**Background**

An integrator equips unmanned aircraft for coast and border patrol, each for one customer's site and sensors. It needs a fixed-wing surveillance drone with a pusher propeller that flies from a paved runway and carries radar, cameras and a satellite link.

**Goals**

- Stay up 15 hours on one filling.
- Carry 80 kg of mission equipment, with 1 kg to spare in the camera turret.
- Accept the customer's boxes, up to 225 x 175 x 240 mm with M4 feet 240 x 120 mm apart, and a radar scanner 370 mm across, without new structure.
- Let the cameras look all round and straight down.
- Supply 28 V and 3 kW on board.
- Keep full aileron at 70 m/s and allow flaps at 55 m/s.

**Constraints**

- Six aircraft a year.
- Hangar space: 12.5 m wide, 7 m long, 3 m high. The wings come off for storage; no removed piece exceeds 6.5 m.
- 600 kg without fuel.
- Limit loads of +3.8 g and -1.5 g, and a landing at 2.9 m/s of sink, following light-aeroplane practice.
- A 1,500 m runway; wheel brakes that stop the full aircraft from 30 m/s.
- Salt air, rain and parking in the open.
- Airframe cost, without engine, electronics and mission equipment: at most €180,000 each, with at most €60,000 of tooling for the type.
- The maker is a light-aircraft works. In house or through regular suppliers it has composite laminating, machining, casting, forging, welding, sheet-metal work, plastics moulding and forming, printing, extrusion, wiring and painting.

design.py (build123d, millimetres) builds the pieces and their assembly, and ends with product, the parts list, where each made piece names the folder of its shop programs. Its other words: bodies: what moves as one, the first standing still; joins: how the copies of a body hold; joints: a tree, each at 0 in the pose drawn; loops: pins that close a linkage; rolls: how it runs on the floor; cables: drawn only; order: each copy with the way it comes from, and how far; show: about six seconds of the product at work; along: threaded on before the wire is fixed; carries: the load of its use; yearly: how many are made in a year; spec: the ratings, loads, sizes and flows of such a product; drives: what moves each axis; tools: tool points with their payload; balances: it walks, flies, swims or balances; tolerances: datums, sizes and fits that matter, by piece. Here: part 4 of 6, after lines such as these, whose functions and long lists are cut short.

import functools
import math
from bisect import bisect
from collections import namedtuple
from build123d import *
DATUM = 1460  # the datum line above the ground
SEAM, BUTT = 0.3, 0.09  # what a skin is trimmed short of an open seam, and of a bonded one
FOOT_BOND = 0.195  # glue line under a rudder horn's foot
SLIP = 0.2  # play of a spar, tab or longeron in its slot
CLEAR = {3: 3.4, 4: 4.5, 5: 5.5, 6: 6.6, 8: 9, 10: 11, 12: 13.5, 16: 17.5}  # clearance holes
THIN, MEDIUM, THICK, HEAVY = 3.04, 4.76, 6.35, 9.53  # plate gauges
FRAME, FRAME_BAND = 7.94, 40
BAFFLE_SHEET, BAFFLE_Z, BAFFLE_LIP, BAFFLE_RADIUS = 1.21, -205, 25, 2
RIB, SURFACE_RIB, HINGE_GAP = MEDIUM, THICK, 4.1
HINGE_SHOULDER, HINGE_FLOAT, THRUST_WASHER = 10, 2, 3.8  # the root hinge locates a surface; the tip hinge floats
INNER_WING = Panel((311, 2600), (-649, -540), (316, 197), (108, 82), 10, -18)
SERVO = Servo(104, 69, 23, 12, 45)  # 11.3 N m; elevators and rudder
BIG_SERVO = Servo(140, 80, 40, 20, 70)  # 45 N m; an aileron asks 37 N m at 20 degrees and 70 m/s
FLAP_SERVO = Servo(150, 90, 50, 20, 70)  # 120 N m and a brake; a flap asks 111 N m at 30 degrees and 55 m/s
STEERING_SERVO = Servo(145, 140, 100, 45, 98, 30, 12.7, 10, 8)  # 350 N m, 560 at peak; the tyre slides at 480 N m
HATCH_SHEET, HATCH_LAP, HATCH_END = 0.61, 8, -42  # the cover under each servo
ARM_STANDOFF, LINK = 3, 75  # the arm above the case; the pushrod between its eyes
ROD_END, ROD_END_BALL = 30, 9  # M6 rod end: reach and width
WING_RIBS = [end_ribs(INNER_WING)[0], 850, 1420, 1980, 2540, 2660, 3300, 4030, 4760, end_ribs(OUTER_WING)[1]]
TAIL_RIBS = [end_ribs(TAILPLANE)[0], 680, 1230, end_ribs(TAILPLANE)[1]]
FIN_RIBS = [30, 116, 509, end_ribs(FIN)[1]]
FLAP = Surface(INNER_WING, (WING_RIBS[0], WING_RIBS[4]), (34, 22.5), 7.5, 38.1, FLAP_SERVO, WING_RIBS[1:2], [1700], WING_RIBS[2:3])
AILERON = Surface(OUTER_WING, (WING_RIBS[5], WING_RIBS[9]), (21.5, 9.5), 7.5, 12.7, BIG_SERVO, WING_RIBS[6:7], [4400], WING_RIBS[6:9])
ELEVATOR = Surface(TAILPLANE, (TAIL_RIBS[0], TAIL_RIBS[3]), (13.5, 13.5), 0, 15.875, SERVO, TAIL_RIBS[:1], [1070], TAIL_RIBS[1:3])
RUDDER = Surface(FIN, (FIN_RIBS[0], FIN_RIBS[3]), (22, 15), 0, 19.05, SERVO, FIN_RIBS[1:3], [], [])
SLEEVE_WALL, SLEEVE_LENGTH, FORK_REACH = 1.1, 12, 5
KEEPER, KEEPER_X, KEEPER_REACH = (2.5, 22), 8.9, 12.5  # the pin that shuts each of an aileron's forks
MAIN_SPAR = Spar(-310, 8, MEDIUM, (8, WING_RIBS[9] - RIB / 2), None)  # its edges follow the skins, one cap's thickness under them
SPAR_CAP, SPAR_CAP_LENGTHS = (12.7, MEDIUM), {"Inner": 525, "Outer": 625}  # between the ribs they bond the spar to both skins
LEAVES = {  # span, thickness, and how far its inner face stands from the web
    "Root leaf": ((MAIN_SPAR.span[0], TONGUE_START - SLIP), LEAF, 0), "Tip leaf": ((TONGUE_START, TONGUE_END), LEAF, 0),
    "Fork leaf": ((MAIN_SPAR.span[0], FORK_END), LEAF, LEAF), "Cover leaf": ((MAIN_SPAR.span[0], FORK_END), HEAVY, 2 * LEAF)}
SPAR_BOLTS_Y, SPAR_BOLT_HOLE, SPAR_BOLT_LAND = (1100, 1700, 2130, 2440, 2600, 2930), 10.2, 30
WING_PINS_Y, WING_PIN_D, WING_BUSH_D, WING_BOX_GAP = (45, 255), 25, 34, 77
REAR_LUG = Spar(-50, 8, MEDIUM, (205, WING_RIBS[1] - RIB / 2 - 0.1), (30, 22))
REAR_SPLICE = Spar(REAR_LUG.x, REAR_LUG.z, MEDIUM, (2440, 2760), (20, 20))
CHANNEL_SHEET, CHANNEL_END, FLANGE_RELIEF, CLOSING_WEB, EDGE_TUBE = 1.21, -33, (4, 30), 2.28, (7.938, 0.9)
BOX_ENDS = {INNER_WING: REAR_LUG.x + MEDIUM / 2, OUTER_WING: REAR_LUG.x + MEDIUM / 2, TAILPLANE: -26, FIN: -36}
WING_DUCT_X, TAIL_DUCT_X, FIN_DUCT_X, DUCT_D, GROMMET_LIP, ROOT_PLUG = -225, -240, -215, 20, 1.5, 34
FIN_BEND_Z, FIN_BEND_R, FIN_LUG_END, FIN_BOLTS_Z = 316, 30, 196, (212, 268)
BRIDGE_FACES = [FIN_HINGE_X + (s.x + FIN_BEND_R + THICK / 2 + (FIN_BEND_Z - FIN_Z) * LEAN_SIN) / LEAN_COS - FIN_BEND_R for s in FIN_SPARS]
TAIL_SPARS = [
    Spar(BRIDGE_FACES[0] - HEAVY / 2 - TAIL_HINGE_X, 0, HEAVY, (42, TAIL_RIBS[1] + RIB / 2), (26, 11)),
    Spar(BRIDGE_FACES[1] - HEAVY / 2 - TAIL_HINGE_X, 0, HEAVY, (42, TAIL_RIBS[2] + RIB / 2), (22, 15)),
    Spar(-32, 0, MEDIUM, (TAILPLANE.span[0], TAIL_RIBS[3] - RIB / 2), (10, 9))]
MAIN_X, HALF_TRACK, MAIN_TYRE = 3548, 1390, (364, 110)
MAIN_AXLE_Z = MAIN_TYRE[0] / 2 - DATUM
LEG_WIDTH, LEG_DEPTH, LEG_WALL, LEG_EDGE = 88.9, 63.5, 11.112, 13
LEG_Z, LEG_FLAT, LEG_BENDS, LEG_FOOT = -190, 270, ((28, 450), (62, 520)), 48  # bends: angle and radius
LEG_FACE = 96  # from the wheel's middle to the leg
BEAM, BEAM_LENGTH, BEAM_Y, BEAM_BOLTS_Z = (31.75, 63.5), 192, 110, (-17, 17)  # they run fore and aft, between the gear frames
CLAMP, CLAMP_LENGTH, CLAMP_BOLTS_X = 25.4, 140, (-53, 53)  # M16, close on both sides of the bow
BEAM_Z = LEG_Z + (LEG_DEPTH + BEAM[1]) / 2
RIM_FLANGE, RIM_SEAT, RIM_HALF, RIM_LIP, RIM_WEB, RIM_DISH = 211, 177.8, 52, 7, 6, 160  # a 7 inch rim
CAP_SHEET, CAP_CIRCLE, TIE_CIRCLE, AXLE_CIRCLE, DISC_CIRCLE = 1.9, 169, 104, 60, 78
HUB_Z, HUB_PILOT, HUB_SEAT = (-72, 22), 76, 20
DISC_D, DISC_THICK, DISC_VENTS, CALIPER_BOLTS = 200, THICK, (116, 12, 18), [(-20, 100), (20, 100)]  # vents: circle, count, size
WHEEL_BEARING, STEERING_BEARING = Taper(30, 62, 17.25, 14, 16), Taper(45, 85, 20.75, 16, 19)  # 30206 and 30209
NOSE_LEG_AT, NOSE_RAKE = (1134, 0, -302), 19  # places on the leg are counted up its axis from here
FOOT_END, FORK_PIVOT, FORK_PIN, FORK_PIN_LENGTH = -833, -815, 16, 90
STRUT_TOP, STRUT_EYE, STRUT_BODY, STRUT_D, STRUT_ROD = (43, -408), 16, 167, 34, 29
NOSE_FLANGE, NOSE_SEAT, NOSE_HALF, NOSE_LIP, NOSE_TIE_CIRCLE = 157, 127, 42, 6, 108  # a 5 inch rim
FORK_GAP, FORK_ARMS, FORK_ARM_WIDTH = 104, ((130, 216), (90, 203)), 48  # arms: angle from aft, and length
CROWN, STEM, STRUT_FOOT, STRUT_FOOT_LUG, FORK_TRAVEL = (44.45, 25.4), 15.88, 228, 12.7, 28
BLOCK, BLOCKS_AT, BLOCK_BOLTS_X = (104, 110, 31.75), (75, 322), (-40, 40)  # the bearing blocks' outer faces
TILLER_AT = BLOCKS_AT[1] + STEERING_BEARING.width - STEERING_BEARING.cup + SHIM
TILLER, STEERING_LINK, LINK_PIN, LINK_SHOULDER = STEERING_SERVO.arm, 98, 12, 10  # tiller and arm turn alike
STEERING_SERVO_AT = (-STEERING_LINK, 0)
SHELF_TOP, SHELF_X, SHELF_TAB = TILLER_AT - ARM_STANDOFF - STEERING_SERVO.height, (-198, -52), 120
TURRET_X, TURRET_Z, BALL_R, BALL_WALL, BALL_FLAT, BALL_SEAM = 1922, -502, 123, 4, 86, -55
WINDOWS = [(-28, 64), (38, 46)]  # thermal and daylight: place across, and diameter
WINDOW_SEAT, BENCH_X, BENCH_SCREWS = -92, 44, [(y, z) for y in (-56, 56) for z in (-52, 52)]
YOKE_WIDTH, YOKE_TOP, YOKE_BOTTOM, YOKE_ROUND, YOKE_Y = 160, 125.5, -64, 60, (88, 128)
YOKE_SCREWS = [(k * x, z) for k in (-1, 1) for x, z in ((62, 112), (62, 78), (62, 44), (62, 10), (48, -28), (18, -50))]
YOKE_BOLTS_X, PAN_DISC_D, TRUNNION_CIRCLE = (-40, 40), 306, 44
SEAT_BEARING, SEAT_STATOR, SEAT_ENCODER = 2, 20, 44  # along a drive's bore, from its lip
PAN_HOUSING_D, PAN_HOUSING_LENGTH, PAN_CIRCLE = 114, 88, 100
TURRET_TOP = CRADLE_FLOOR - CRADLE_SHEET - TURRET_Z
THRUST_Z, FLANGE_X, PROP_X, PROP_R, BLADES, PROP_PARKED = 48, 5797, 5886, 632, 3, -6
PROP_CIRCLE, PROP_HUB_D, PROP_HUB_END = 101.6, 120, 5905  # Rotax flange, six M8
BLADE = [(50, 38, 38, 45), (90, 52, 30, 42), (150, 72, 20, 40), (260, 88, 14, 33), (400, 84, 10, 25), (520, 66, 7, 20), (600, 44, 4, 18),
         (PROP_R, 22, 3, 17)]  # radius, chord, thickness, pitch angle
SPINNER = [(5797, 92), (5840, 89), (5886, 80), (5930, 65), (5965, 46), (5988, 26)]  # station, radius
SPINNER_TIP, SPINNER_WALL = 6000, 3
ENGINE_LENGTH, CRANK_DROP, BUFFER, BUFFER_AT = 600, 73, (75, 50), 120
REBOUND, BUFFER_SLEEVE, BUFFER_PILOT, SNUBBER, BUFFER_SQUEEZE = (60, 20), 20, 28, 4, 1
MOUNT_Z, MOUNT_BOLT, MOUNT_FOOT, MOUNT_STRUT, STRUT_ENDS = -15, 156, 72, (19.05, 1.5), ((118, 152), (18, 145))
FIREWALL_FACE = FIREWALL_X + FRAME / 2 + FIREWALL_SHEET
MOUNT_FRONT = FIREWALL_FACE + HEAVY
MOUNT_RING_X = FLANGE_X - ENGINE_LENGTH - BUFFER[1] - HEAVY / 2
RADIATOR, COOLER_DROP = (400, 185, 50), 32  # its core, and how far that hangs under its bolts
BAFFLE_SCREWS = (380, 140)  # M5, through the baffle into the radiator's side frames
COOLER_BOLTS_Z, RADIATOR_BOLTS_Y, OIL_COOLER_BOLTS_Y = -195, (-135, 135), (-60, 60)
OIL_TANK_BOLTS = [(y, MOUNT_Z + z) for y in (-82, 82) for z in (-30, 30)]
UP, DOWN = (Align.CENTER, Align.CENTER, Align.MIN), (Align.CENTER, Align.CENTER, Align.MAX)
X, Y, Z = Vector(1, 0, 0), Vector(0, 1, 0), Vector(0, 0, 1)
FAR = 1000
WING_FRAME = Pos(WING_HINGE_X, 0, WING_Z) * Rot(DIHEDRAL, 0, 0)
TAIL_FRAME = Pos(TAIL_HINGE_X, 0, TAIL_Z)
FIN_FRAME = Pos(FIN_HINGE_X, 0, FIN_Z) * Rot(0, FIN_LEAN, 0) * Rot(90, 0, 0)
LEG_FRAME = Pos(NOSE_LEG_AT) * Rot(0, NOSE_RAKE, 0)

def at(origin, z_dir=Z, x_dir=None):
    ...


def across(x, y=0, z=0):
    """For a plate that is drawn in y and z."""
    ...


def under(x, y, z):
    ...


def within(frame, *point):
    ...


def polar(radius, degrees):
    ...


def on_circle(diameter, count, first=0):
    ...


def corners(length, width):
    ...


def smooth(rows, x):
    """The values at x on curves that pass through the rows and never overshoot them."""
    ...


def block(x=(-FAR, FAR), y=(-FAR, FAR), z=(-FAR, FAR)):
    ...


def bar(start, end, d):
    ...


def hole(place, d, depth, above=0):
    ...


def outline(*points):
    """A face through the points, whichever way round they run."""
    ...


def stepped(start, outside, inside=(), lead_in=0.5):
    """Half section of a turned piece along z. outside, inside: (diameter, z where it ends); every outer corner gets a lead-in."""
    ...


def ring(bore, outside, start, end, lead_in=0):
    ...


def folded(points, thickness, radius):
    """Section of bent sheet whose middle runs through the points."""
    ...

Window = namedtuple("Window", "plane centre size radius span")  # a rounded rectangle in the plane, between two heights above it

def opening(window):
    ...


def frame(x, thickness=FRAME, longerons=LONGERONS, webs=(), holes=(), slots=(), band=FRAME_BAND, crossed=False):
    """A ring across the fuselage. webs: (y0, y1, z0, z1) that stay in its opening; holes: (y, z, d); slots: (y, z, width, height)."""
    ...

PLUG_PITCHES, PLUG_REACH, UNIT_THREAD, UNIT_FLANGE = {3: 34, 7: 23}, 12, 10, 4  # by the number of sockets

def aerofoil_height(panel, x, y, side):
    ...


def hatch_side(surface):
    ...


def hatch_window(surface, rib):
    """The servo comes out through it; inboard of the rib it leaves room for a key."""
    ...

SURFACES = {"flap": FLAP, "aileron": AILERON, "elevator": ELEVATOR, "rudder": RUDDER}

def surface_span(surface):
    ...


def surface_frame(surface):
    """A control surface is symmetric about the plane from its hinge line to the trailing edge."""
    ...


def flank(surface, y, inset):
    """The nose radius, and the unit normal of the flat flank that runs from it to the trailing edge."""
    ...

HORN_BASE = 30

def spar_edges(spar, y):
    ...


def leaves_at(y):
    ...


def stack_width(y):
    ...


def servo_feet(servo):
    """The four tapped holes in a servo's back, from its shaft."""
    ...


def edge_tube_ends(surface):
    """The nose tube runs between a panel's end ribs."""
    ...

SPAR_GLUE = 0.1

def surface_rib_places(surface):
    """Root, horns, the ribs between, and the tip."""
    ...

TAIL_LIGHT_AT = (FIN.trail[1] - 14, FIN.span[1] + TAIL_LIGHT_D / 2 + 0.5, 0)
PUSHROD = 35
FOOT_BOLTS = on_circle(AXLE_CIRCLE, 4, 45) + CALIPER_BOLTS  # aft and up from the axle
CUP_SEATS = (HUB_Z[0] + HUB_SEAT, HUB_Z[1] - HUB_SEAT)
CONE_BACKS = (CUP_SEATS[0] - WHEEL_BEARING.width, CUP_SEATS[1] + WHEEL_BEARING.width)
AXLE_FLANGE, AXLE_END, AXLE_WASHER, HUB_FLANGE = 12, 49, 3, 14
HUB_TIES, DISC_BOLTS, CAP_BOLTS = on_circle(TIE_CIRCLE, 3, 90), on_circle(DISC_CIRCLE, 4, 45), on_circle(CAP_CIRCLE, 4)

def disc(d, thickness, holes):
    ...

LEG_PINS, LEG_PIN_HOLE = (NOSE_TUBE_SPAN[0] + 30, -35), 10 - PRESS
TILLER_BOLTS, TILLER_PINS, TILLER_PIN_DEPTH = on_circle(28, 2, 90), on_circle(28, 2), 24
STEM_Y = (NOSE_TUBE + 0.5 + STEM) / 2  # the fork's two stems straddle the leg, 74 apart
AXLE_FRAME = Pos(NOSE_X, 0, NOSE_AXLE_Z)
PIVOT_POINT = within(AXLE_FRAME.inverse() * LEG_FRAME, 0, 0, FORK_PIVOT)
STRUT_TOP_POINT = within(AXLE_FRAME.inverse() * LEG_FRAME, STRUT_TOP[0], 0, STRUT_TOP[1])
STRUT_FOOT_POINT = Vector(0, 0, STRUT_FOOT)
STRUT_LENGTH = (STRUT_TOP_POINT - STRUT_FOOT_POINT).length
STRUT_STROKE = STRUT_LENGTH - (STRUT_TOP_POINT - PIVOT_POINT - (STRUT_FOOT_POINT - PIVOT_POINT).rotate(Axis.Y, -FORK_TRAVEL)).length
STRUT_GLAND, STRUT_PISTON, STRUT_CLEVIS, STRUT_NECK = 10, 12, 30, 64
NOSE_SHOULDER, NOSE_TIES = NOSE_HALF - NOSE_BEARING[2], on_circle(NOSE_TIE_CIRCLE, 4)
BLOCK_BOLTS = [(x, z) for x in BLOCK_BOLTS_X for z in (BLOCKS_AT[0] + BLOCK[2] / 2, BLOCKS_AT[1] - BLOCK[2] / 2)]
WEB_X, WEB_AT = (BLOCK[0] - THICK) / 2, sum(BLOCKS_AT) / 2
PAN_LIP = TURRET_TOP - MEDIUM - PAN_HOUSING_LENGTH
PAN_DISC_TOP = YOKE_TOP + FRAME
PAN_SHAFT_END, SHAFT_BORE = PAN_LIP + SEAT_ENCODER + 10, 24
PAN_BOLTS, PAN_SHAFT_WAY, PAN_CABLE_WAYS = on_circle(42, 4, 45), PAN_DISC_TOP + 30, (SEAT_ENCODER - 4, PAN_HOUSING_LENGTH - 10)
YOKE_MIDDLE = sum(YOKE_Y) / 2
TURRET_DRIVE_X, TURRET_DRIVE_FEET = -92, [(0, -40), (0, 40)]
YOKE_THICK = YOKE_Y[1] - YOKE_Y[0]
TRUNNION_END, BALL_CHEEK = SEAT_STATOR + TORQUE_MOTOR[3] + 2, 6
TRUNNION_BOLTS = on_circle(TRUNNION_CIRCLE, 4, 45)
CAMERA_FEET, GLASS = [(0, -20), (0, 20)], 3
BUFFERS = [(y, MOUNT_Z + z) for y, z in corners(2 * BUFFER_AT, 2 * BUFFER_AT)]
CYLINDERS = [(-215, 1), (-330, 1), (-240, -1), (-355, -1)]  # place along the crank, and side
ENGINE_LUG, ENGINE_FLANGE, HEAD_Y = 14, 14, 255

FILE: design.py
def make_engine():
    """A flat-four with its reduction gear; the origin is the middle of the propeller flange's face."""
    crank = -CRANK_DROP
    with BuildPart() as engine:
        with BuildSketch(Plane.YZ.offset(-450)):  # crankcase
            with Locations((0, crank - 10)):
                RectangleRounded(180, 200, 50)
        extrude(amount=300)
        for x, size, z in ((-150, (160, 250), -42), (-95, (140, 220), -36), (-50, (100, 104), 0)):  # gearbox
            with BuildSketch(Plane.YZ.offset(x)):
                with Locations((0, z)):
                    RectangleRounded(*size, 45)
        loft(ruled=True)
        add(bar((-450, 0, crank), (-ENGINE_LENGTH + ENGINE_LUG, 0, crank), 190))  # generator, ignition and water pump
        add(bar((-440, 0, 50), (-560, 0, 50), 76))  # starter
        with BuildSketch(Plane.YZ.offset(-ENGINE_LENGTH)):  # suspension frame
            for turn in (45, -45):
                with Locations((0, MOUNT_Z - THRUST_Z)):
                    SlotCenterToCenter(2 * math.sqrt(2) * BUFFER_AT, BUFFER[0], turn)
            with Locations(*[(y, z - THRUST_Z) for y, z in BUFFERS]):
                Circle(CLEAR[12] / 2, mode=Mode.SUBTRACT)
        extrude(amount=ENGINE_LUG)
        for x, side in CYLINDERS:
            add([bar((x, side * 80, crank), (x, side * 190, crank), 92)] + [bar((x, side * y, crank), (x, side * (y + 4), crank), 110) for y in range(102, 180, 13)])
            add(block((x - 55, x + 55), (side * 185, side * HEAD_Y), (crank - 58, crank + 58)))  # head
            add(bar((x, side * 205, crank + 50), (x, side * 150, 62), 34))  # intake runner
        for side in (-1, 1):
            add(bar((-195, side * 150, 62), (-400, side * 150, 62), 50))  # manifold
            add(block((-440, -385), (side * 122, side * 178), (22, 108)))  # carburettor
        add(bar((-120, 0, crank - 40), (-120, -135, crank - 40), 56))  # oil filter
        add(bar((-49, 0, 0), (-130, 0, 0), 50.06), mode=Mode.SUBTRACT)
    return engine.part


def make_valve_cover():
    with BuildPart() as cover:
        with BuildSketch():
            RectangleRounded(100, 96, 20)
        extrude(amount=33, taper=10)
    return cover.part


def make_exhaust():
    with BuildPart() as exhaust:
        add(bar((-290, -205, -325), (-290, 205, -325), 140))  # silencer
        for x, side in CYLINDERS:
            elbow = (x, side * 220, -215)
            add([bar((x, side * 220, -CRANK_DROP - 58), elbow, 34), Solid.make_sphere(18).moved(Pos(elbow)), bar(elbow, (x / 2 - 145, side * 160, -310), 33)])
        add(bar((-290, 0, -320), (-45, 0, -280), 46))
    return exhaust.part


def make_propeller_shaft():
    with BuildPart() as shaft:
        revolve(stepped(-129.95, [(50, -49.95), (70, -ENGINE_FLANGE), (PROP_HUB_D, 0), (47, 8)]), Axis.Z)
        add([hole(Pos(*p, 0), 8, ENGINE_FLANGE) for p in on_circle(PROP_CIRCLE, 6, 30)], mode=Mode.SUBTRACT)
    return shaft.part


# An isolator is two rubbers, one on each side of the mount ring, drawn against a steel sleeve by one bolt: both work in compression,
# and the engine stays on if they fail. z = 0 is the ring's aft face.
BUFFER_FRONT = -HEAVY - REBOUND[1]


def make_buffer_sleeve():
    with BuildPart() as sleeve:
        revolve(stepped(BUFFER_FRONT, [(BUFFER_SLEEVE, BUFFER[1] - 3), BUFFER], [(12.2, BUFFER[1])], 0), Axis.Z)
    return sleeve.part


def make_buffer_rubber():
    with BuildPart() as rubber:
        revolve(stepped(-4, [(BUFFER_PILOT, -BUFFER_SQUEEZE), (BUFFER[0], BUFFER[1] - 3)], [(BUFFER_SLEEVE, BUFFER[1] - 3)], 0), Axis.Z)
    return rubber.part


def make_rebound_rubber():
    with BuildPart() as rubber:
        revolve(stepped(BUFFER_FRONT, [(REBOUND[0], BUFFER_SQUEEZE - HEAVY), (BUFFER_PILOT, 4 - HEAVY)], [(BUFFER_SLEEVE + 0.1, 4 - HEAVY)], 0), Axis.Z)
    return rubber.part


def make_snubbing_washer():
    return ring(12.5, REBOUND[0], BUFFER_FRONT - SNUBBER, BUFFER_FRONT)


def make_mount_foot():
    """Its bolt is the origin; the two struts stand inboard of it."""
    with BuildPart() as foot:
        with BuildSketch():
            with Locations((18 - MOUNT_FOOT / 2, 18 - MOUNT_FOOT / 2)):
                RectangleRounded(MOUNT_FOOT, MOUNT_FOOT, 10)
            Circle(CLEAR[10] / 2, mode=Mode.SUBTRACT)
        extrude(amount=HEAVY / 2, both=True)
    return foot.part


MOUNT_REACH, MOUNT_SPLAY = MOUNT_RING_X - HEAVY / 2 - MOUNT_FRONT, math.dist(*STRUT_ENDS)
MOUNT_STRUT_LENGTH, MOUNT_MITRE = math.hypot(MOUNT_REACH, MOUNT_SPLAY), math.degrees(math.atan2(MOUNT_SPLAY, MOUNT_REACH))


def make_mount_strut():
    with BuildPart() as strut:
        add(ring(MOUNT_STRUT[0] - 2 * MOUNT_STRUT[1], MOUNT_STRUT[0], -10, MOUNT_STRUT_LENGTH + 10))
        for z, keep in ((0, Keep.TOP), (MOUNT_STRUT_LENGTH, Keep.BOTTOM)):
            split(bisect_by=Plane(Pos(0, 0, z) * Rot(0, -MOUNT_MITRE, 0)), keep=keep)
    return strut.part


def make_mount_ring():
    with BuildPart() as plate:
        with BuildSketch():
            with Locations((0, MOUNT_Z)):
                RectangleRounded(330, 330, 42)
            with Locations((0, COOLER_BOLTS_Z + 20)):
                RectangleRounded(310, 76, 14)
            with Locations((0, MOUNT_Z)):
                RectangleRounded(236, 236, 100, mode=Mode.SUBTRACT)
            with Locations(*BUFFERS):
                Circle(BUFFER_PILOT / 2, mode=Mode.SUBTRACT)
            with Locations(*[(y, COOLER_BOLTS_Z) for y in RADIATOR_BOLTS_Y + OIL_COOLER_BOLTS_Y]):
                Circle(4, mode=Mode.SUBTRACT)  # tapped M8
        extrude(amount=HEAVY / 2, both=True)
    return plate.part


def cooler(width, height, depth, bolts, taps=()):
    """Its two tabs lie on z = 0, and its core hangs below them."""
    with BuildPart() as core:
        add(block((-width / 2, width / 2), (-COOLER_DROP - height, -COOLER_DROP), (0, depth)))
        with Locations((0, -COOLER_DROP - height / 2, depth)):
            with GridLocations(0, height / 10, 1, 9):
                Box(width - 60, height / 20, 4, align=DOWN, mode=Mode.SUBTRACT)
        for x in bolts:
            add(block((x - 16, x + 16), (-COOLER_DROP, 14), (0, 5)))
            add(hole(Pos(x, 0, 5), CLEAR[8], 5), mode=Mode.SUBTRACT)
        for x, y in taps:
            add(hole(Pos(x, y, depth), 5, UNIT_THREAD), mode=Mode.SUBTRACT)
    return core.part


RADIATOR_TAPS = [(x, y - COOLER_DROP - RADIATOR[1] / 2) for x, y in corners(*BAFFLE_SCREWS)]


def make_radiator():
    return cooler(*RADIATOR, RADIATOR_BOLTS_Y, RADIATOR_TAPS)


BAFFLE_ENDS = (FIREWALL_FACE, MOUNT_RING_X - HEAVY / 2 - RADIATOR[2])
BAFFLE_X, BAFFLE_LENGTH = sum(BAFFLE_ENDS) / 2, BAFFLE_ENDS[1] - BAFFLE_ENDS[0]
BAFFLE_PLAN = [(x - BAFFLE_X, y) for x, y in ((4798, 180), (4798, 250), (4900, 286), (4960, 293))]  # its edge, a little inside the cowl
BAFFLE_WALL = [(BAFFLE_PLAN[-1][1], 20), (276, 95), (246, 165), (205, 215), (155, 245), (90, 262)]  # half width and depth
BAFFLE_OPENING, BAFFLE_OPENING_DEPTH = (RADIATOR[0] - 40, RADIATOR[1] - 16), BAFFLE_Z - COOLER_BOLTS_Z + COOLER_DROP + RADIATOR[1] / 2


def symmetric(points):
    """A face between the points and their mirror images in x."""
    return outline(*points, *[(x, -y) for x, y in points[::-1]])


def make_radiator_baffle():
    """Its roof lies on z = 0 and its rear wall is screwed to the radiator: the chin inlet's air has no other way out."""
    end, half = (BAFFLE_LENGTH - BAFFLE_SHEET) / 2, BAFFLE_PLAN[-1][1]
    section = [(-end, -BAFFLE_LIP), (-end, -BAFFLE_SHEET / 2), (end, -BAFFLE_SHEET / 2), (end, -BAFFLE_WALL[-1][1])]
    with BuildPart() as baffle:
        extrude(Plane.XZ * folded(section, BAFFLE_SHEET, BAFFLE_RADIUS), half + 1, both=True)
        extrude(symmetric([(-FAR, BAFFLE_PLAN[0][1]), *BAFFLE_PLAN, (FAR, half)]), FAR, both=True, mode=Mode.INTERSECT)
        with BuildSketch(Plane((0, 0, 0), -Z, X)):
            add(symmetric([(-10, half + 1), (BAFFLE_WALL[0][1] - 1, half + 1)] + [(depth, y) for y, depth in BAFFLE_WALL]))
            with Locations((BAFFLE_OPENING_DEPTH, 0)):
                RectangleRounded(*BAFFLE_OPENING[::-1], 8, mode=Mode.SUBTRACT)
                with GridLocations(*BAFFLE_SCREWS[::-1], 2, 2):
                    Circle(CLEAR[5] / 2, mode=Mode.SUBTRACT)
        extrude(amount=FAR, both=True, mode=Mode.INTERSECT)
    return baffle.part


def make_oil_cooler():
    return cooler(260, 110, 40, OIL_COOLER_BOLTS_Y)


def make_oil_tank():
    """Its bracket lies on z = 0."""
    with BuildPart() as tank:
        with Locations(Pos(0, 0, 67) * Rot(90, 0, 0)):
            Cylinder(65, 220)
        fillet(tank.edges().filter_by(GeomType.CIRCLE), 20)
        Box(188, 84, 4, align=UP)
        add(bar((0, 100, 67), (0, 128, 67), 50))
        add([hole(Pos(y, z - MOUNT_Z, 4), CLEAR[6], 4) for y, z in OIL_TANK_BOLTS], mode=Mode.SUBTRACT)
    return tank.part


# The propeller's own frame: z aft from the flange, x up.
PROP_PLANE, HUB_LENGTH = PROP_X - FLANGE_X, PROP_HUB_END - FLANGE_X
SPINNER_SCREWS = [Rot(0, 0, 60 + 360 * k / BLADES) * at((smooth(SPINNER, PROP_X + 10)[0], 0, PROP_PLANE + 10), (1, 0, 0.3)) for k in range(BLADES)]


def make_propeller():
    """Left-handed: it turns anticlockwise as seen from behind, with its forward edges leading, and pushes."""
    sections = []
    for r, chord, thick, pitch in BLADE:
        halves = [Edge.make_spline([(chord / 2 * polar(k, a)[0], thick / 2 * polar(k, a)[1]) for a in range(0, 181, 30)], [Y * k, Y * -k],
                                   parameters=list(range(7))) for k in (1, -1)]
        sections.append(Plane((r, 0, PROP_PLANE), (0, *polar(1, -pitch)), X) * Wire(halves))
    blade = Solid.make_loft(sections)
    with BuildPart() as propeller:
        revolve(stepped(MEDIUM, [(PROP_HUB_D, HUB_LENGTH)], [(47.1, HUB_LENGTH)], 1), Axis.Z)
        add([blade.rotate(Axis.Z, 360 * k / BLADES) for k in range(BLADES)])
        add([hole(Pos(*p, HUB_LENGTH), 8.2, HUB_LENGTH) for p in on_circle(PROP_CIRCLE, 6, 30)], mode=Mode.SUBTRACT)
    return propeller.part


def make_spinner_plate():
    return disc(2 * (SPINNER[0][1] - SPINNER_WALL - 0.3), MEDIUM, [(0, 0, 47.2)] + [(*p, CLEAR[8]) for p in on_circle(PROP_CIRCLE, 6, 30)])


def spinner_section(inset, start, end):
    tip = SPINNER_TIP - FLANGE_X - 1.2 * inset
    points = [(r - inset * (1 + k / 15), x - FLANGE_X - inset * k / 20) for k, (x, r) in enumerate(SPINNER)] + [(0, tip)]
    with BuildSketch() as section:
        with BuildLine():
            Spline(*points, tangents=[(-0.03, 1), (-1, 0.25)])
            Polyline((0, tip), (0, 0), points[0])
        make_face()
        add(outline((-1, start), (FAR, start), (FAR, end), (-1, end)), mode=Mode.INTERSECT)
    return section.sketch


def blade_ports():
    port = opening(Window(Plane.YZ, (0, PROP_PLANE), (56, 62), 22, (30, 120)))
    return [port.rotate(Axis.Z, 360 * k / BLADES) for k in range(BLADES)]


def make_spinner_skirt():
    with BuildPart() as skirt:
        with BuildSketch(Plane.XZ):
            add(spinner_section(0, 0, PROP_PLANE))
            add(spinner_section(SPINNER_WALL + 0.25, PROP_PLANE, PROP_PLANE + 18))  # lip under the cone
            add(spinner_section(SPINNER_WALL, 0, PROP_PLANE - 8), mode=Mode.SUBTRACT)
            Rectangle(PROP_HUB_D + 12, FAR, mode=Mode.SUBTRACT)
        revolve(axis=Axis.Z)
        add([port.moved(Pos(0, 0, 4)) for port in blade_ports()] + [hole(seat * Rot(0, 0, 45), 2.8, 20) for seat in SPINNER_SCREWS], mode=Mode.SUBTRACT)
    return skirt.part


def make_spinner():
    with BuildPart() as cone:
        with BuildSketch(Plane.XZ):
            add(spinner_section(0, PROP_PLANE, FAR))
            add(spinner_section(SPINNER_WALL, 0, FAR), mode=Mode.SUBTRACT)
        revolve(axis=Axis.Z)
        add(blade_ports() + [hole(seat, 4, 8, 2) for seat in SPINNER_SCREWS] + [hole(seat * Pos(0, 0, 3), 8, 3.4) for seat in SPINNER_SCREWS], mode=Mode.SUBTRACT)
    return cone.part


# ================================================================ putting it together
PLACES, BODIES, JOINS, JOINTS, LOOPS, DRIVES, GROUPS = {}, {"airframe": []}, [], [], [], [], []
HANDS = {1: "Right", -1: "Left"}
SIDE_VIEW = at((0, 0, 0), -Y, X)  # for a plate that is drawn in x and z


class Group:
    """Pieces that are put together on their own, in one frame. Hand -1 mirrors them to the left, each turned over on its even axis."""

    def __init__(self, name, frame=Pos(), hand=1, body="airframe", even="y"):
        self.name, self.frame, self.hand, self.body, self.even, self.steps = name, frame, hand, body, even, []

    def aside(self, name, frame=Pos(), body=None):
        return Group(f"{self.name} {name}", self.frame * frame, self.hand, body or self.body, self.even)

    def point(self, *place):
        x, y, z = within(self.frame, *place)
        return [x, self.hand * y, z + DATUM]

    def way(self, vector):
        return [a - b for a, b in zip(self.point(*vector), self.point(0, 0, 0))]

    def copy(self, piece, place, body=None, even=None, **joins):
        """Places a copy and gives its name. joins: the kind of join, and the copies that it is joined to."""
        plane = Plane(place)
        x_dir, z_dir = (Vector(self.way(v)) * (self.hand if (even or self.even) == k else 1) for k, v in (("x", plane.x_dir), ("z", plane.z_dir)))
        PLACES.setdefault(piece, []).append(at(self.point(*plane.origin), z_dir, x_dir))
        name = f"{piece}-{len(PLACES[piece])}"
        BODIES.setdefault(body or self.body, []).append(name)
        JOINS.extend([name, other, kind] for kind, others in joins.items() for other in others)
        return name

    def step(self, names, *moves):
        """moves: the way out from its place."""
        way = {"path": [self.way(m) for m in moves]} if len(moves) > 1 else {}
        if len(moves) == 1:
            way = {"from": self.way(moves[0].normalized()), "travel": moves[0].length}
        self.steps.append({"put": names, **way})
        return names

    def put(self, piece, place, *moves, **words):
        return self.step([self.copy(piece, place, **words)], *moves)[0]

    def fasten(self, piece, seats, *then, body=None):
        """Screws and nuts, each along its own axis."""
        reach = float(piece.partition("x")[2] or 25) + 5
        for seat in seats:
            self.put(piece, seat, Plane(seat).z_dir * reach, *then, body=body)

    def bolt(self, size, length, seats, grip, *then, body=None):
        self.fasten(f"Cap screw M{size}x{length}", seats, *then, body=body)
        self.fasten(f"Lock nut M{size}", [seat * under(0, 0, -grip) for seat in seats], *then, body=body)

    def fit(self, group, *moves):
        GROUPS.append({"group": group.name, "steps": group.steps})
        self.step(["@" + group.name], *moves)

    def joint(self, name, on, moves, place, axis, limits=None, kind="hinge", **words):
        """On both sides a positive angle turns the same way, as in a mirror."""
        sense = self.hand if kind == "hinge" else 1
        JOINTS.append({"name": name, "type": kind, "on": on, "moves": moves, "at": self.point(*place), "axis": [sense * v for v in self.way(axis)],
                       **({"range": list(limits)} if limits else {}), **words})

    def loop(self, bodies, place, axis):
        LOOPS.append({"between": list(bodies), "at": self.point(*place), "axis": self.way(axis)})


def drive(joint, pair, rated, peak, speed, brake=False):
    DRIVES.append({"joint": joint, "by": list(pair), "rated": rated, "peak": peak, "speed": speed, "brake": brake})


# ---------------------------------------------------------------- servos and their links
SERVO_NAMES = {SERVO: "Servo", BIG_SERVO: "Large servo", FLAP_SERVO: "Flap servo", STEERING_SERVO: "Steering servo"}
SERVO_RATINGS = {SERVO: (11.3, 20), BIG_SERVO: (45, 80), FLAP_SERVO: (120, 200), STEERING_SERVO: (350, 560)}  # N m, rated and peak


def mount_servo(group, name, servo, seat, plate):
    """seat: on the plate's face, z along the shaft and y along the arm; x points to the hinge that it drives."""
    shaft = Plane(seat)
    pair = group.step([group.copy(SERVO_NAMES[servo], seat, even="y"),
                       group.copy(SERVO_NAMES[servo] + " arm", seat * Rot(0, 0, 90), f"{name} arm", "y")], shaft.z_dir * 60)
    group.fasten(f"Cap screw M{servo.screw}x{12 if plate < THICK else 20}", [seat * under(*p, -plate) for p in servo_feet(servo)])
    group.joint(f"{name} servo", "airframe", f"{name} arm", shaft.origin, shaft.z_dir)
    return pair


def link_servo(group, name, servo, seat, driven):
    """A pushrod joins the arm to the horn. A horn is as long as the arm, so that both turn alike."""
    eye = seat * Pos(0, servo.arm, servo.height + ARM_STANDOFF + THICK + ROD_END_BALL / 2)
    ends, axis = (eye, eye * Pos(LINK, 0, 0) * Rot(0, 0, 180)), Plane(seat).z_dir
    rod = Group(f"{name} rod", group.frame, group.hand, f"{name} rod")
    rod.put("Pushrod", eye * at(((LINK + PUSHROD) / 2, 0, 0), X))
    for end, body in zip(ends, (f"{name} arm", driven)):
        rod.put("Thin nut M6", end * at((ROD_END, 0, 0), X), Plane(end).x_dir * -20)
        rod.step([rod.copy("Rod end", end), rod.copy("Rod end ball", end, body)], Plane(end).x_dir * -20)
    group.fit(rod, axis * 20, Plane(seat).y_dir * 60)
    for end, body in zip(ends, (f"{name} arm", driven)):
        group.fasten("Cap screw M6x16", [end * Pos(0, 0, ROD_END_BALL / 2)], body=body)
    group.joint(f"{name} link", f"{name} arm", f"{name} rod", eye.position, axis)
    group.loop((f"{name} rod", driven), ends[1].position, axis)


# ---------------------------------------------------------------- wings and tail
TRAVEL = {"flap": ((0, 30), 10), "aileron": ((-20, 20), 60), "elevator": ((-25, 25), 60), "rudder": ((-25, 25), 60)}  # range and speed


def fit_grommet(group, d, plate, seat):
    group.put(f"Grommet {d}x{plate:g}", seat, Plane(seat).z_dir * (plate + 6))


def rib_place(y):
    return Pos(0, y, 0) * SIDE_VIEW


def servo_seats(surface, name):
    names = [name] if len(surface.servo_ribs) == 1 else [f"lower {name}", f"upper {name}"]
    return {n: at((-LINK, y + RIB / 2, surface.rise), Y, X) for n, y in zip(names, surface.servo_ribs)}


def fit_ribs(group, kind, stations, spars, surfaces, first=0):
    """The ribs slide over the spars from the tip, each with its grommet and servo."""
    ribs, rise = [], next(iter(surfaces.values())).rise
    duct_x, wired = {"Wing": (WING_DUCT_X, 7), "Tail": (TAIL_DUCT_X, 1), "Fin": (FIN_DUCT_X, 4)}[kind]  # so many ribs carry cables
    for k, y in list(enumerate(stations))[first:]:
        fitted = [(name, surface) for name, surface in surfaces.items() if y in surface.servo_ribs]
        unit = group.aside(f"rib {k + 1}") if fitted else group
        way = Y * (stations[-1] - y + 200)
        ribs.append(unit.put(f"{kind} rib {k + 1}", rib_place(y), *[way] * (not fitted), even="z", glue=spars(y)))
        if (kind, k) == ("Wing", 0):  # the wing's leads part here
            seat = at((duct_x, y - RIB / 2, rise), -Y)
            unit.step([unit.copy("Root socket", seat, glue=ribs[-1:]), unit.copy("Root plug", seat)], Y * -30)
        elif k < wired:
            fit_grommet(unit, DUCT_D, RIB, at((duct_x, y, rise), Y))
        for name, surface in fitted:
            for label, seat in servo_seats(surface, name).items():
                if abs(seat.position.Y - y) < RIB:
                    SERVO_PAIRS[label] = mount_servo(unit, label, surface.servo, seat, RIB)
        if fitted:
            group.fit(unit, way)
    return ribs


SERVO_PAIRS = {}


def skin_names(group, part):
    """The skins on a panel's +z and -z sides."""
    if part in ("fin", "rudder"):
        return [f"{HANDS[side]} {part} skin" for side in (1, -1)]
    return [f"{HANDS[group.hand]} {part} {side} skin" for side in ("upper", "lower")]


def fit_skins(group, part, ribs):
    upper, lower = skin_names(group, part)
    first = group.put(upper, Pos(), Z * 150, glue=ribs)
    return first, group.put(lower, Pos(), Z * -150, glue=ribs + [first])


def close_box(group, part, surface, ribs, bonded=()):
    """The nose tube and the rear spar or closing web go on, then both skins, bonded to them, and the hinge bushes."""
    root, tip = edge_tube_ends(surface)
    nose = group.put(f"{part.capitalize()} nose tube", at(root, tip - root), X * -40, glue=ribs[1:-1])
    if "wing" in part:  # a channel has no even axis
        rear = group.put(f"{HANDS[group.hand]} {part.split()[0]} rear spar", Pos(), X * 100, glue=ribs + [n for n in bonded if "Rear spar" in n])
    else:
        rear = group.put(f"{part.capitalize()} closing web", across(BOX_ENDS[surface.panel] + CLOSING_WEB / 2), X * 100, glue=ribs)
    skins = fit_skins(group, part, ribs + [nose, rear])
    for y, out, end_rib in zip(surface.hinges, (-Y, Y), (ribs[0], ribs[-1])):
        group.put("Hinge bush", at(Vector(0, y, surface.rise) + out * RIB / 2, out), out * 10, press=[end_rib])
    caps = [name for name in bonded if "cap" in name]
    JOINS.extend([skins[k % 2], cap, "glue"] for k, cap in enumerate(caps))
    return skins


def hatch_seat(surface, rib):
    """The cover lies flat on the crown of the skin round its window."""
    (x, y), size = hatch_window(surface, rib)[1:3]
    side = hatch_side(surface)
    skin = lambda dx, dy: Vector(x + dx, y + dy, aerofoil_height(surface.panel, x + dx, y + dy, side))
    along, outward = skin(size[0] / 2, 0) - skin(-size[0] / 2, 0), skin(0, size[1] / 2) - skin(0, -size[1] / 2)
    up = along.cross(outward).normalized()
    rim = [skin(k * size[0] / 20, j * (size[1] / 2 + lap)) for k in range(-11, 12) for j in (-1, 1) for lap in (0, HATCH_LAP)]
    crown = max(side * (p - skin(0, 0)).dot(up) for p in rim)
    return at(skin(0, 0) + up * side * (crown + BUTT + HATCH_SHEET / 2), up, along)


def flank_point(surface, x, y):
    radius, (aft, up) = flank(surface, y, 0)
    return Vector(x, y, (x * aft - radius) / up)


def fit_surface(group, name, kind, panel_skins):
    surface, title = SURFACES[kind], kind.capitalize()
    side = hatch_side(surface)
    for y in surface.servo_ribs:
        group.put(f"{title} hatch", hatch_seat(surface, y), Z * 80 * side, even="z", glue=[panel_skins[side < 0]])
    unit = group.aside(kind, surface_frame(surface), name)
    root, tip = surface_span(surface)
    spar = unit.put(f"{title} tube", at((0, root + SURFACE_RIB, 0), Y))
    middle = ["lower horn", "upper horn"] if surface is RUDDER else ["horn", "middle"]
    places = dict(zip(["root", *middle, "tip"], surface_rib_places(surface)))
    ribs = []
    for y, part in sorted([(y, part) for part, y in places.items()] + [(y, "") for y in surface.forks]):
        way = Y * (-20 if part == "root" else tip - y + 20)
        if part:
            ribs.append(unit.put(f"{title} {part} rib", rib_place(y), way, even="z", glue=[spar]))
        else:
            unit.put(f"Hinge sleeve {surface.tube}x{SLEEVE_LENGTH}", at((0, y, 0), Y), way, glue=[spar])
    skins = fit_skins(unit, kind, ribs)
    for y in [places[part] for part in middle] * (surface is RUDDER):
        foot, aft, out = (flank_point(surface, HORN_BASE - 10 + dx, y + dy) for dx, dy in ((0, 0), (1, 0), (0, 1)))
        seat = at(foot, (out - foot).cross(aft - foot), aft - foot) * Pos(0, 0, FOOT_BOND + CAP_SHEET / 2)
        unit.put("Horn foot", seat, (aft - foot) * 60, glue=skins[1:])
    unit.put("Thrust washer", at((0, root, 0), -Y), Y * -10, glue=ribs[:1])
    group.fit(unit, X * 450)
    for piece, y, out, shoulder in (("Hinge pin", root, -Y, HINGE_SHOULDER), ("Floating hinge pin", tip, Y, HINGE_SHOULDER + HINGE_FLOAT)):
        group.put(piece, at(Vector(0, y, surface.rise) + out * shoulder, out), out * 25, X * 450, body=name)
    for y in surface.forks * (surface is AILERON):
        fork = f"Wing rib {WING_RIBS.index(y) + 1}"
        group.put("Dowel pin {}x{}".format(*KEEPER), at((KEEPER_X, y, surface.rise - KEEPER[1] / 2)), Z * 40, press=[f"{fork}-{len(PLACES[fork])}"])
    limits, speed = TRAVEL[kind]
    group.joint(name, "airframe", name, (0, root, surface.rise), Y, limits)
    seats = servo_seats(surface, name)
    for label, seat in seats.items():
        link_servo(group, label, surface.servo, seat, name)
    drive(name, SERVO_PAIRS[next(iter(seats))], *SERVO_RATINGS[surface.servo], speed, surface is FLAP)


def spar_place(spar, aft=0):
    return across(spar.x + aft, 0, spar.z)


def build_wing(hand):
    side = HANDS[hand].lower()
    wing = Group(f"{side} wing", WING_FRAME, hand)
    webs = [wing.put("Inner spar web", spar_place(MAIN_SPAR), even="z"), wing.put("Outer spar web", spar_place(MAIN_SPAR), Y * 50, even="z")]
    leaves = {name: [] for name in LEAVES}
    for k in (-1, 1):
        for name, (_, thickness, stand_off) in LEAVES.items():
            beneath = {"Root leaf": webs[:1], "Tip leaf": webs[1:], "Fork leaf": leaves["Root leaf"][-1:] + leaves["Tip leaf"][-1:],
                       "Cover leaf": leaves["Fork leaf"][-1:]}[name]
            leaves[name].append(wing.put(name, spar_place(MAIN_SPAR, k * (stand_off + (MAIN_SPAR.thick + thickness) / 2)), X * 50 * k, even="z", glue=beneath))
    for y in WING_PINS_Y:
        wing.put("Wing bush", across(MAIN_SPAR.x, y, MAIN_SPAR.z), X * 100, glue=leaves["Fork leaf"] + leaves["Cover leaf"])
    ribs = fit_ribs(wing, "Wing", WING_RIBS, lambda y: leaves[leaves_at(y)[-1]] if leaves_at(y) else webs[1:],
                    {f"{side} flap": FLAP, f"{side} aileron": AILERON})
    stack = stack_width(SPAR_BOLTS_Y[0])
    wing.bolt(10, 90, [at((MAIN_SPAR.x - stack / 2, y, MAIN_SPAR.z), -X) for y in SPAR_BOLTS_Y], stack)
    lug = wing.put("Rear spar lug", spar_place(REAR_LUG), Y * -700, glue=ribs[:1])
    splice = wing.put("Rear spar splice", spar_place(REAR_SPLICE), Y * -330, X * 100, glue=ribs[4:6])
    skins = {}
    for kind, part, first, web, plates in (("flap", "Inner", 0, webs[0], [lug, splice]), ("aileron", "Outer", 5, webs[1], [splice])):
        caps = []
        for bay in zip(WING_RIBS[first:first + 4], WING_RIBS[first + 1:]):
            for k, side_up in ((1, 1), (0, -1)):
                start, end = (Vector(MAIN_SPAR.x, y, spar_edges(MAIN_SPAR, y)[k] + side_up * (SPAR_GLUE + SPAR_CAP[1] / 2)) for y in bay)
                caps.append(wing.put(f"{part} spar cap", at((start + end) / 2, X.cross(end - start), X), Z * 30 * side_up, glue=[web]))
        skins[kind] = close_box(wing, f"{part.lower()} wing", SURFACES[kind], ribs[first:first + 5], plates + caps)
    for kind, panel_skins in skins.items():
        fit_surface(wing, f"{side} {kind}", kind, panel_skins)
    wing.put("Trailing edge filler", Pos(0, 0, FLAP.rise) * Rot(0, math.degrees(math.atan2(FLAP.rise, INNER_WING.trail[1])), 0), X * 300, even="z", glue=ribs[4:6])
    return wing


def build_tailplane(hand):
    side = HANDS[hand].lower()
    tail = Group(f"{side} tailplane", TAIL_FRAME, hand)
    main = tail.put("Main tail spar", spar_place(TAIL_SPARS[1]))
    ribs = fit_ribs(tail, "Tail", TAIL_RIBS[:3], lambda y: [main], {f"{side} elevator": ELEVATOR})
    tail.put("Front tail spar", spar_place(TAIL_SPARS[0]), Y * -700, glue=ribs[:2])
    rear = tail.put("Rear tail spar", spar_place(TAIL_SPARS[2]), Y * -1800, glue=ribs)
    ribs += fit_ribs(tail, "Tail", TAIL_RIBS, lambda y: [rear], {f"{side} elevator": ELEVATOR}, 3)
    fit_surface(tail, f"{side} elevator", "elevator", close_box(tail, "tailplane", ELEVATOR, ribs))
    return tail


def build_fin():
    fin = Group("fin", FIN_FRAME, -1)
    spars = [fin.put(f"{which} fin spar", FIN_FRAME.inverse() * across(x - THICK, 0, FIN_BEND_Z), *[X * 100] * (which == "Rear"), even="x")
             for which, x in zip(("Front", "Rear"), BRIDGE_FACES)]
    ribs = fit_ribs(fin, "Fin", FIN_RIBS, lambda y: spars, {"rudder": RUDDER})
    fit_surface(fin, "rudder", "rudder", close_box(fin, "fin", RUDDER, ribs))
    fin.put("Rudder stub", Pos(), Y * -60, even="z", glue=ribs[:1])
    caps = [fin.put(f"{which} fin cap", Pos(), Y * 60, even="z", glue=ribs[-1:]) for which in ("Front", "Rear")]
    fin.put("Tail light", at(TAIL_LIGHT_AT, X), X * 40, glue=caps[1:])
    return fin


# ---------------------------------------------------------------- landing gear
def fit_taper_bearing(group, kind, seat, housing, bodies):
    group.step([group.copy(f"{kind} bearing cup", seat, bodies[0], press=[housing]), group.copy(f"{kind} bearing cone", seat, bodies[1])],
               Plane(seat).z_dir * 40)


def fit_main_wheel(bow, hand):
    side = HANDS[hand].lower()
    gear = Group(f"{side} gear", bow.frame, hand, even="x")
    gear.steps = bow.steps
    middle = at((0, HALF_TRACK, MAIN_AXLE_Z), Y, -X)
    inboard = [middle * under(*p, -LEG_FACE - LEG_DEPTH) for p in FOOT_BOLTS]
    gear.put("Main axle", middle, Y * 50)
    gear.fasten("Cap screw M8x75", inboard[:4])

    wheel = gear.aside("wheel", middle, f"{side} wheel")
    hub = wheel.put("Main hub", Pos())
    for seat in (under(0, 0, CUP_SEATS[0]), Pos(0, 0, CUP_SEATS[1])):
        fit_taper_bearing(wheel, "Wheel", seat, hub, (wheel.body, "airframe"))
    wheel.put("Brake disc", Pos(0, 0, HUB_Z[0] - DISC_THICK / 2), Z * -20)
    wheel.fasten("Button screw M6x20", [under(*p, HUB_Z[0] - DISC_THICK) for p in DISC_BOLTS])
    rim = wheel.put("Main rim half", Rot(0, 180, 0), Z * 100)
    wheel.put("Main rim half", Pos(), Z * 80, press=[wheel.put("Main tyre", Pos(), Z * 120, press=[rim])])
    wheel.fasten("Cap screw M8x25", [Pos(*p, RIM_WEB) for p in HUB_TIES])
    gear.fit(wheel, Y * 160)

    gear.put("Axle washer", middle * Pos(0, 0, CONE_BACKS[1]), Y * 50)
    gear.put("Lock nut M20", middle * Pos(0, 0, CONE_BACKS[1] + AXLE_WASHER), Y * 50)
    gear.put("Hub cap", middle * Pos(0, 0, RIM_HALF + CAP_SHEET / 2), Y * 20, body=wheel.body)
    gear.fasten("Button screw M4x10", [middle * Pos(*p, RIM_HALF + CAP_SHEET) for p in CAP_BOLTS], body=wheel.body)
    gear.put("Brake caliper", middle, Z * 45, X * 260)
    gear.fasten("Cap screw M8x75", inboard[4:])
    gear.joint(wheel.body, "airframe", wheel.body, middle.position, Y)


def fit_main_gear(aircraft):
    bow = Group("main gear", Pos(MAIN_X, 0, 0))
    bow.put("Main leg", Pos(0, 0, LEG_Z))
    for hand in HANDS:
        fit_main_wheel(bow, hand)
    aircraft.fit(bow, Z * -150)
    for hand in HANDS:
        aircraft.put("Leg clamp", Pos(MAIN_X, hand * BEAM_Y, LEG_Z - (LEG_DEPTH + CLAMP) / 2), Z * -100)
        aircraft.fasten("Cap screw M16x150", [Pos(MAIN_X + x, hand * BEAM_Y, BEAM_Z + BEAM[1] / 2) for x in CLAMP_BOLTS_X])


STEERING_SEAT = Pos(*STEERING_SERVO_AT, SHELF_TOP)


def build_steering_box():
    box = Group("steering box", LEG_FRAME)
    keel = lambda k: LEG_FRAME.inverse() * Pos(NOSE_LEG_AT) * Pos(0, k * (BLOCK[1] + THICK) / 2, 0) * SIDE_VIEW
    plates = [box.put("Keel plate", keel(1))]
    for seat in (under(0, 0, BLOCKS_AT[0]), Pos(0, 0, BLOCKS_AT[1])):
        housing = box.put("Bearing block", seat, Y * -30)
        fit_taper_bearing(box, "Steering", seat * Pos(0, 0, -STEERING_BEARING.cup), housing, ("airframe", "nose leg"))
    shelf = box.put("Servo shelf", Pos(0, 0, SHELF_TOP - THICK / 2), Y * -30, glue=plates)
    SERVO_PAIRS["steering"] = mount_servo(box, "steering", STEERING_SERVO, STEERING_SEAT, THICK)
    webs = [box.put("Housing web", across(k * WEB_X, 0, WEB_AT), Y * -30, glue=plates) for k in (-1, 1)]
    plates.append(box.put("Keel plate", keel(-1), Y * -30, glue=[shelf, *webs]))
    box.fasten("Cap screw M8x25", [at((x, k * (BLOCK[1] / 2 + THICK), z), Y * k) for x, z in BLOCK_BOLTS for k in (-1, 1)])
    return box, plates

def build_nose_wheel(fork):
    wheel = fork.aside("wheel", SIDE_VIEW, "nose wheel")
    halves = (Pos(), Rot(0, 180, 0) * Rot(0, 0, 45))
    for half in halves:
        out = Plane(half).z_dir
        rim = wheel.put("Nose rim half", half, *[out * 120] * (out.Z < 0))
        seat = half * Pos(0, 0, NOSE_SHOULDER)
        wheel.step([wheel.copy("Nose bearing outer", seat, press=[rim]), wheel.copy("Nose bearing inner", seat, fork.body)], out * 40)
        if out.Z > 0:
            wheel.put("Nose axle", Pos(), Z * -120, body=fork.body)
            wheel.put("Nose tyre", Pos(), Z * -120, press=[rim])
    for half in halves:
        wheel.fasten("Cap screw M6x55", [half * Pos(*p, NOSE_HALF) for p in NOSE_TIES])
        wheel.put("Axle spacer", half * Pos(0, 0, NOSE_HALF), Plane(half).z_dir * 20, body=fork.body)
    fork.fit(wheel, Z * -220)
    fork.fasten("Button screw M10x25", [at((0, k * (FORK_GAP / 2 + THICK), 0), Y * k) for k in (-1, 1)])
    fork.joint("nose wheel", fork.body, "nose wheel", (0, 0, 0), Y)


def build_nose_gear():
    fork = Group("nose fork", AXLE_FRAME, body="nose fork")
    first = fork.put("Fork side", Pos(0, (FORK_GAP + THICK) / 2, 0) * SIDE_VIEW)
    crowns = [fork.put("Fork crown", SIDE_VIEW * Rot(0, 0, angle) * Pos(length - CROWN[1] / 2, 0, 0), Y * -30, weld=[first]) for angle, length in FORK_ARMS]
    fork.put("Fork side", Pos(0, -(FORK_GAP + THICK) / 2, 0) * SIDE_VIEW, Y * -30, weld=crowns)
    stems = {k: fork.put("Fork stem", Pos(0, k * STEM_Y, 0) * SIDE_VIEW, Vector(-40, 0, 50), weld=crowns[:1]) for k in (-1, 1)}
    fork.put("Strut foot lug", SIDE_VIEW, Z * 50, weld=crowns[1:])
    for k, stem in stems.items():
        fork.put("Fork bush", Pos(PIVOT_POINT + Y * k * STEM_Y) * SIDE_VIEW, Y * 80 * k, press=[stem])
    build_nose_wheel(fork)

    gear = Group("nose gear", LEG_FRAME, body="nose leg")
    leg = gear.put("Nose leg", Pos())
    lug_y = (STRUT_EYE + THICK) / 2 + SLIP
    for k in (-1, 1):
        gear.put("Strut lug", Pos(STRUT_TOP[0], k * lug_y, STRUT_TOP[1]) * SIDE_VIEW, X * 50, weld=[leg])
    plugs = [gear.put("Leg foot", Pos(), Z * -80, glue=[leg]), gear.put("Steering spindle", Pos(), Z * 140, glue=[leg])]
    for z, plug in zip(LEG_PINS, plugs):
        gear.put("Dowel pin 10x55", at((0, -27.5, z), Y), Y * 70, press=[leg, plug])
    for p in TILLER_PINS:
        gear.put("Dowel pin 10x30", under(*p, TILLER_AT + 12), Z * 30, press=plugs[1:])
    gear.fit(fork, Z * -60)
    gear.put("Fork pin", at((0, -FORK_PIN_LENGTH / 2, FORK_PIVOT), -Y), Y * -120)
    for piece, y in (("Fork washer", 0), ("Lock nut M12", 2.5)):
        gear.fasten(piece, [at((0, FORK_PIN_LENGTH / 2 + y, FORK_PIVOT), Y)])
    fork.joint("nose fork", "nose leg", "nose fork", PIVOT_POINT, -Y, (0, FORK_TRAVEL))

    up = (STRUT_TOP_POINT - STRUT_FOOT_POINT).normalized()
    eye = LEG_FRAME.inverse() * AXLE_FRAME * at(STRUT_TOP_POINT, up, Y.cross(up))
    pair = gear.step([gear.copy("Strut cylinder", eye, "strut cylinder"), gear.copy("Strut rod", eye, "strut rod")], Plane(eye).x_dir * 80)
    gear.bolt(10, 45, [eye * Pos(0, -lug_y - THICK / 2, 0) * SIDE_VIEW], 2 * lug_y + THICK)
    gear.bolt(10, 45, [eye * Pos(0, -STRUT_CLEVIS / 2, -STRUT_LENGTH) * SIDE_VIEW], STRUT_CLEVIS, body="strut rod")
    fork.joint("strut eye", "nose leg", "strut cylinder", STRUT_TOP_POINT, Y)
    fork.joint("strut stroke", "strut cylinder", "strut rod", STRUT_TOP_POINT, up, (0, STRUT_STROKE), "slide", holds_by=pair)
    fork.loop(("strut rod", "nose fork"), STRUT_FOOT_POINT, Y)
    return gear


def fit_nose_gear(aircraft):
    """The leg goes up through the belly into its bearings, and the tiller holds it there."""
    head = Group("steering", LEG_FRAME, body="nose leg")
    head.steps = aircraft.steps
    head.fit(build_nose_gear(), Z * -420)
    up, top = Z.rotate(Axis.Y, -NOSE_RAKE) * 400, TILLER_AT + STEERING_SERVO.lever
    head.put("Steering shim", Pos(0, 0, TILLER_AT), Z * 20, up)
    head.put("Tiller", Pos(0, 0, (TILLER_AT + top) / 2), Z * 20, up)
    head.fasten("Cap screw M8x30", [Pos(*p, top) for p in TILLER_BOLTS])
    head.joint("nose steering", "airframe", "nose leg", (0, 0, 0), Z, (-30, 30))
    eyes = [Pos(x, TILLER, top + LINK_SHOULDER / 2) for x in (-STEERING_LINK, 0)]
    rod = head.aside("link", body="steering rod")
    link = rod.put("Steering link", eyes[0] * Pos(STEERING_LINK / 2, 0, 0))
    for eye in eyes:
        rod.put("Link bush", eye, Z * 20, press=[link])
    head.fit(rod, Z * 20, up)
    for eye, body in zip(eyes, ("steering arm", "nose leg")):
        head.put("Link pin", eye * Pos(0, 0, LINK_SHOULDER / 2), Z * 35, body=body)
    head.joint("steering link", "steering arm", "steering rod", eyes[0].position, Z)
    head.loop(("steering rod", "nose leg"), eyes[1].position, Z)
    drive("nose steering", SERVO_PAIRS["steering"], *SERVO_RATINGS[STEERING_SERVO], 30)


# ---------------------------------------------------------------- turret
def fit_pair(group, kind, seat, housing, shaft, bodies):
    """The outer and the inner part of a bearing, motor, encoder or slip ring, bonded into their seats."""
    outer, inner = (f"{kind} outer", f"{kind} inner") if "bearing" in kind else (f"{kind} stator", f"{kind} rotor")
    return group.step([group.copy(outer, seat, bodies[0], glue=[housing]), group.copy(inner, seat, bodies[1], glue=[shaft])], Plane(seat).z_dir * 110)


def build_sensor_head(turret):
    head = turret.aside("head", body="turret ball")
    ball = head.put("Sensor ball", Pos())
    arms = [at((0, k * YOKE_Y[0], 0), Y * k, X * -k) for k in (1, -1)]
    trunnions = [head.put("Trunnion", arm, Plane(arm).z_dir * 30) for arm in arms]
    head.fasten("Cap screw M4x16", [arm * under(*p, BALL_FLAT - BALL_CHEEK - YOKE_Y[0]) for arm in arms for p in TRUNNION_BOLTS])

    bench = head.aside("bench")
    bench.put("Camera bench", across(BENCH_X + THIN / 2))
    for kind, (y, _) in zip(("Thermal", "Daylight"), WINDOWS):
        bench.put(f"{kind} camera", at((BENCH_X, y, 0), -X, Y), X * -20)
        bench.fasten("Button screw M4x10", [across(BENCH_X + THIN, y, z) for _, z in CAMERA_FEET])
    head.fit(bench, X * -150)
    head.fasten("Tapping screw 3.5x9.5", [at((BENCH_X, y, z), -X) for y, z in BENCH_SCREWS])
    face = head.put("Ball face", Pos(), X * -80, glue=[ball])
    for kind, (y, _) in zip(("Thermal", "Daylight"), WINDOWS):
        head.put(f"{kind} window", across(WINDOW_SEAT - GLASS / 2, y), X * -40, glue=[face])

    bodies, pairs = ("turret yoke", "turret ball"), []
    for arm, trunnion, kind in zip(arms, trunnions, ("Torque", "Encoder")):
        out = Plane(arm).z_dir
        housing = head.put("Yoke arm", arm, out * 60, body=bodies[0])
        fit_pair(head, "Ring bearing", arm * Pos(0, 0, SEAT_BEARING), housing, trunnion, bodies)
        pairs.append(fit_pair(head, kind, arm * Pos(0, 0, SEAT_STATOR), housing, trunnion, bodies))
        head.put("Yoke cover", arm * Pos(0, 0, YOKE_THICK + CAP_SHEET / 2), out * 20, body=bodies[0])
        head.fasten("Button screw M3x8", [arm * Pos(*p, YOKE_THICK + CAP_SHEET) for p in YOKE_SCREWS], body=bodies[0])
    return head, pairs[0]


def build_turret():
    turret = Group("turret", Pos(TURRET_X, 0, TURRET_Z), body="turret yoke")
    bodies, lip = ("airframe", "turret yoke"), Pos(0, 0, PAN_LIP)
    housing = turret.put("Pan housing", lip, body="airframe")
    fit_pair(turret, "Ring bearing", lip * Pos(0, 0, SEAT_BEARING), housing, "Pan shaft-1", bodies)
    shaft = turret.put("Pan shaft", Pos(), Z * 180)
    motor = fit_pair(turret, "Torque", lip * Pos(0, 0, SEAT_STATOR), housing, shaft, bodies)
    fit_pair(turret, "Encoder", lip * Pos(0, 0, SEAT_ENCODER), housing, shaft, bodies)
    fit_pair(turret, "Slip ring", Pos(0, 0, PAN_SHAFT_END + 1), housing, shaft, bodies)
    turret.put("Turret plate", under(0, 0, TURRET_TOP - MEDIUM / 2), Z * 30, body="airframe")
    turret.fasten("Flush screw M6x16", [Pos(*p, TURRET_TOP) for p in on_circle(PAN_CIRCLE, 6)], body="airframe")
    turret.put("Pan disc", Pos(0, 0, YOKE_TOP + FRAME / 2), Z * -30)
    turret.fasten("Flush screw M5x20", [under(*p, YOKE_TOP) for p in PAN_BOLTS])
    turret.put("Turret drive", Pos(TURRET_DRIVE_X, 0, PAN_DISC_TOP), X * -100)
    turret.fasten("Button screw M4x10", [Pos(TURRET_DRIVE_X + x, y, PAN_DISC_TOP + 4) for x, y in TURRET_DRIVE_FEET])
    head, tilt_motor = build_sensor_head(turret)
    turret.fit(head, Z * -30)
    turret.fasten("Cap screw M6x20", [Pos(x, k * YOKE_MIDDLE, PAN_DISC_TOP) for x in YOKE_BOLTS_X for k in (-1, 1)])
    turret.joint("turret pan", "airframe", "turret yoke", (0, 0, 0), Z)
    turret.joint("turret tilt", "turret yoke", "turret ball", (0, 0, 0), Y, (-110, 10))
    drive("turret pan", motor, 1.4, 4.2, 60)
    drive("turret tilt", tilt_motor, 1.4, 4.2, 60)
    return turret


# ---------------------------------------------------------------- engine and propeller
PROP_FRAME = at((FLANGE_X, 0, THRUST_Z), X, Z) * Rot(0, 0, PROP_PARKED)


def build_engine_mount():
    mount = Group("engine mount")
    plate = mount.put("Mount ring", across(MOUNT_RING_X))
    for turn in range(0, 360, 90):
        corner = across(MOUNT_FRONT, 0, MOUNT_Z) * Rot(0, 0, turn)
        struts = []
        for order in (1, -1):
            foot, head = (within(corner, *p[::order], z) for p, z in zip(STRUT_ENDS, (0, MOUNT_REACH)))
            along = (head - foot).normalized()
            struts.append(mount.put("Mount strut", at(foot, along, along * along.X - X), X * -30, weld=[plate]))
        mount.put("Mount foot", corner * Pos(MOUNT_BOLT, MOUNT_BOLT, -HEAVY / 2), X * -30, weld=struts)
    for y, z in BUFFERS:
        seat = across(MOUNT_RING_X + HEAVY / 2, y, z)
        mount.step([mount.copy(f"Buffer {part}", seat) for part in ("rubber", "sleeve")], X * 50)
        mount.step([mount.copy(piece, seat) for piece in ("Rebound rubber", "Snubbing washer")], X * -40, Y * 2 * y)
    for piece, k, bolts in (("Radiator", -1, RADIATOR_BOLTS_Y), ("Oil cooler", 1, OIL_COOLER_BOLTS_Y)):
        seat = at((MOUNT_RING_X + k * HEAVY / 2, 0, COOLER_BOLTS_Z), X * k, Y * k)
        mount.put(piece, seat, Z * -80)
        mount.fasten("Cap screw M8x16", [seat * Pos(y, 0, 5) for y in bolts])
    return mount
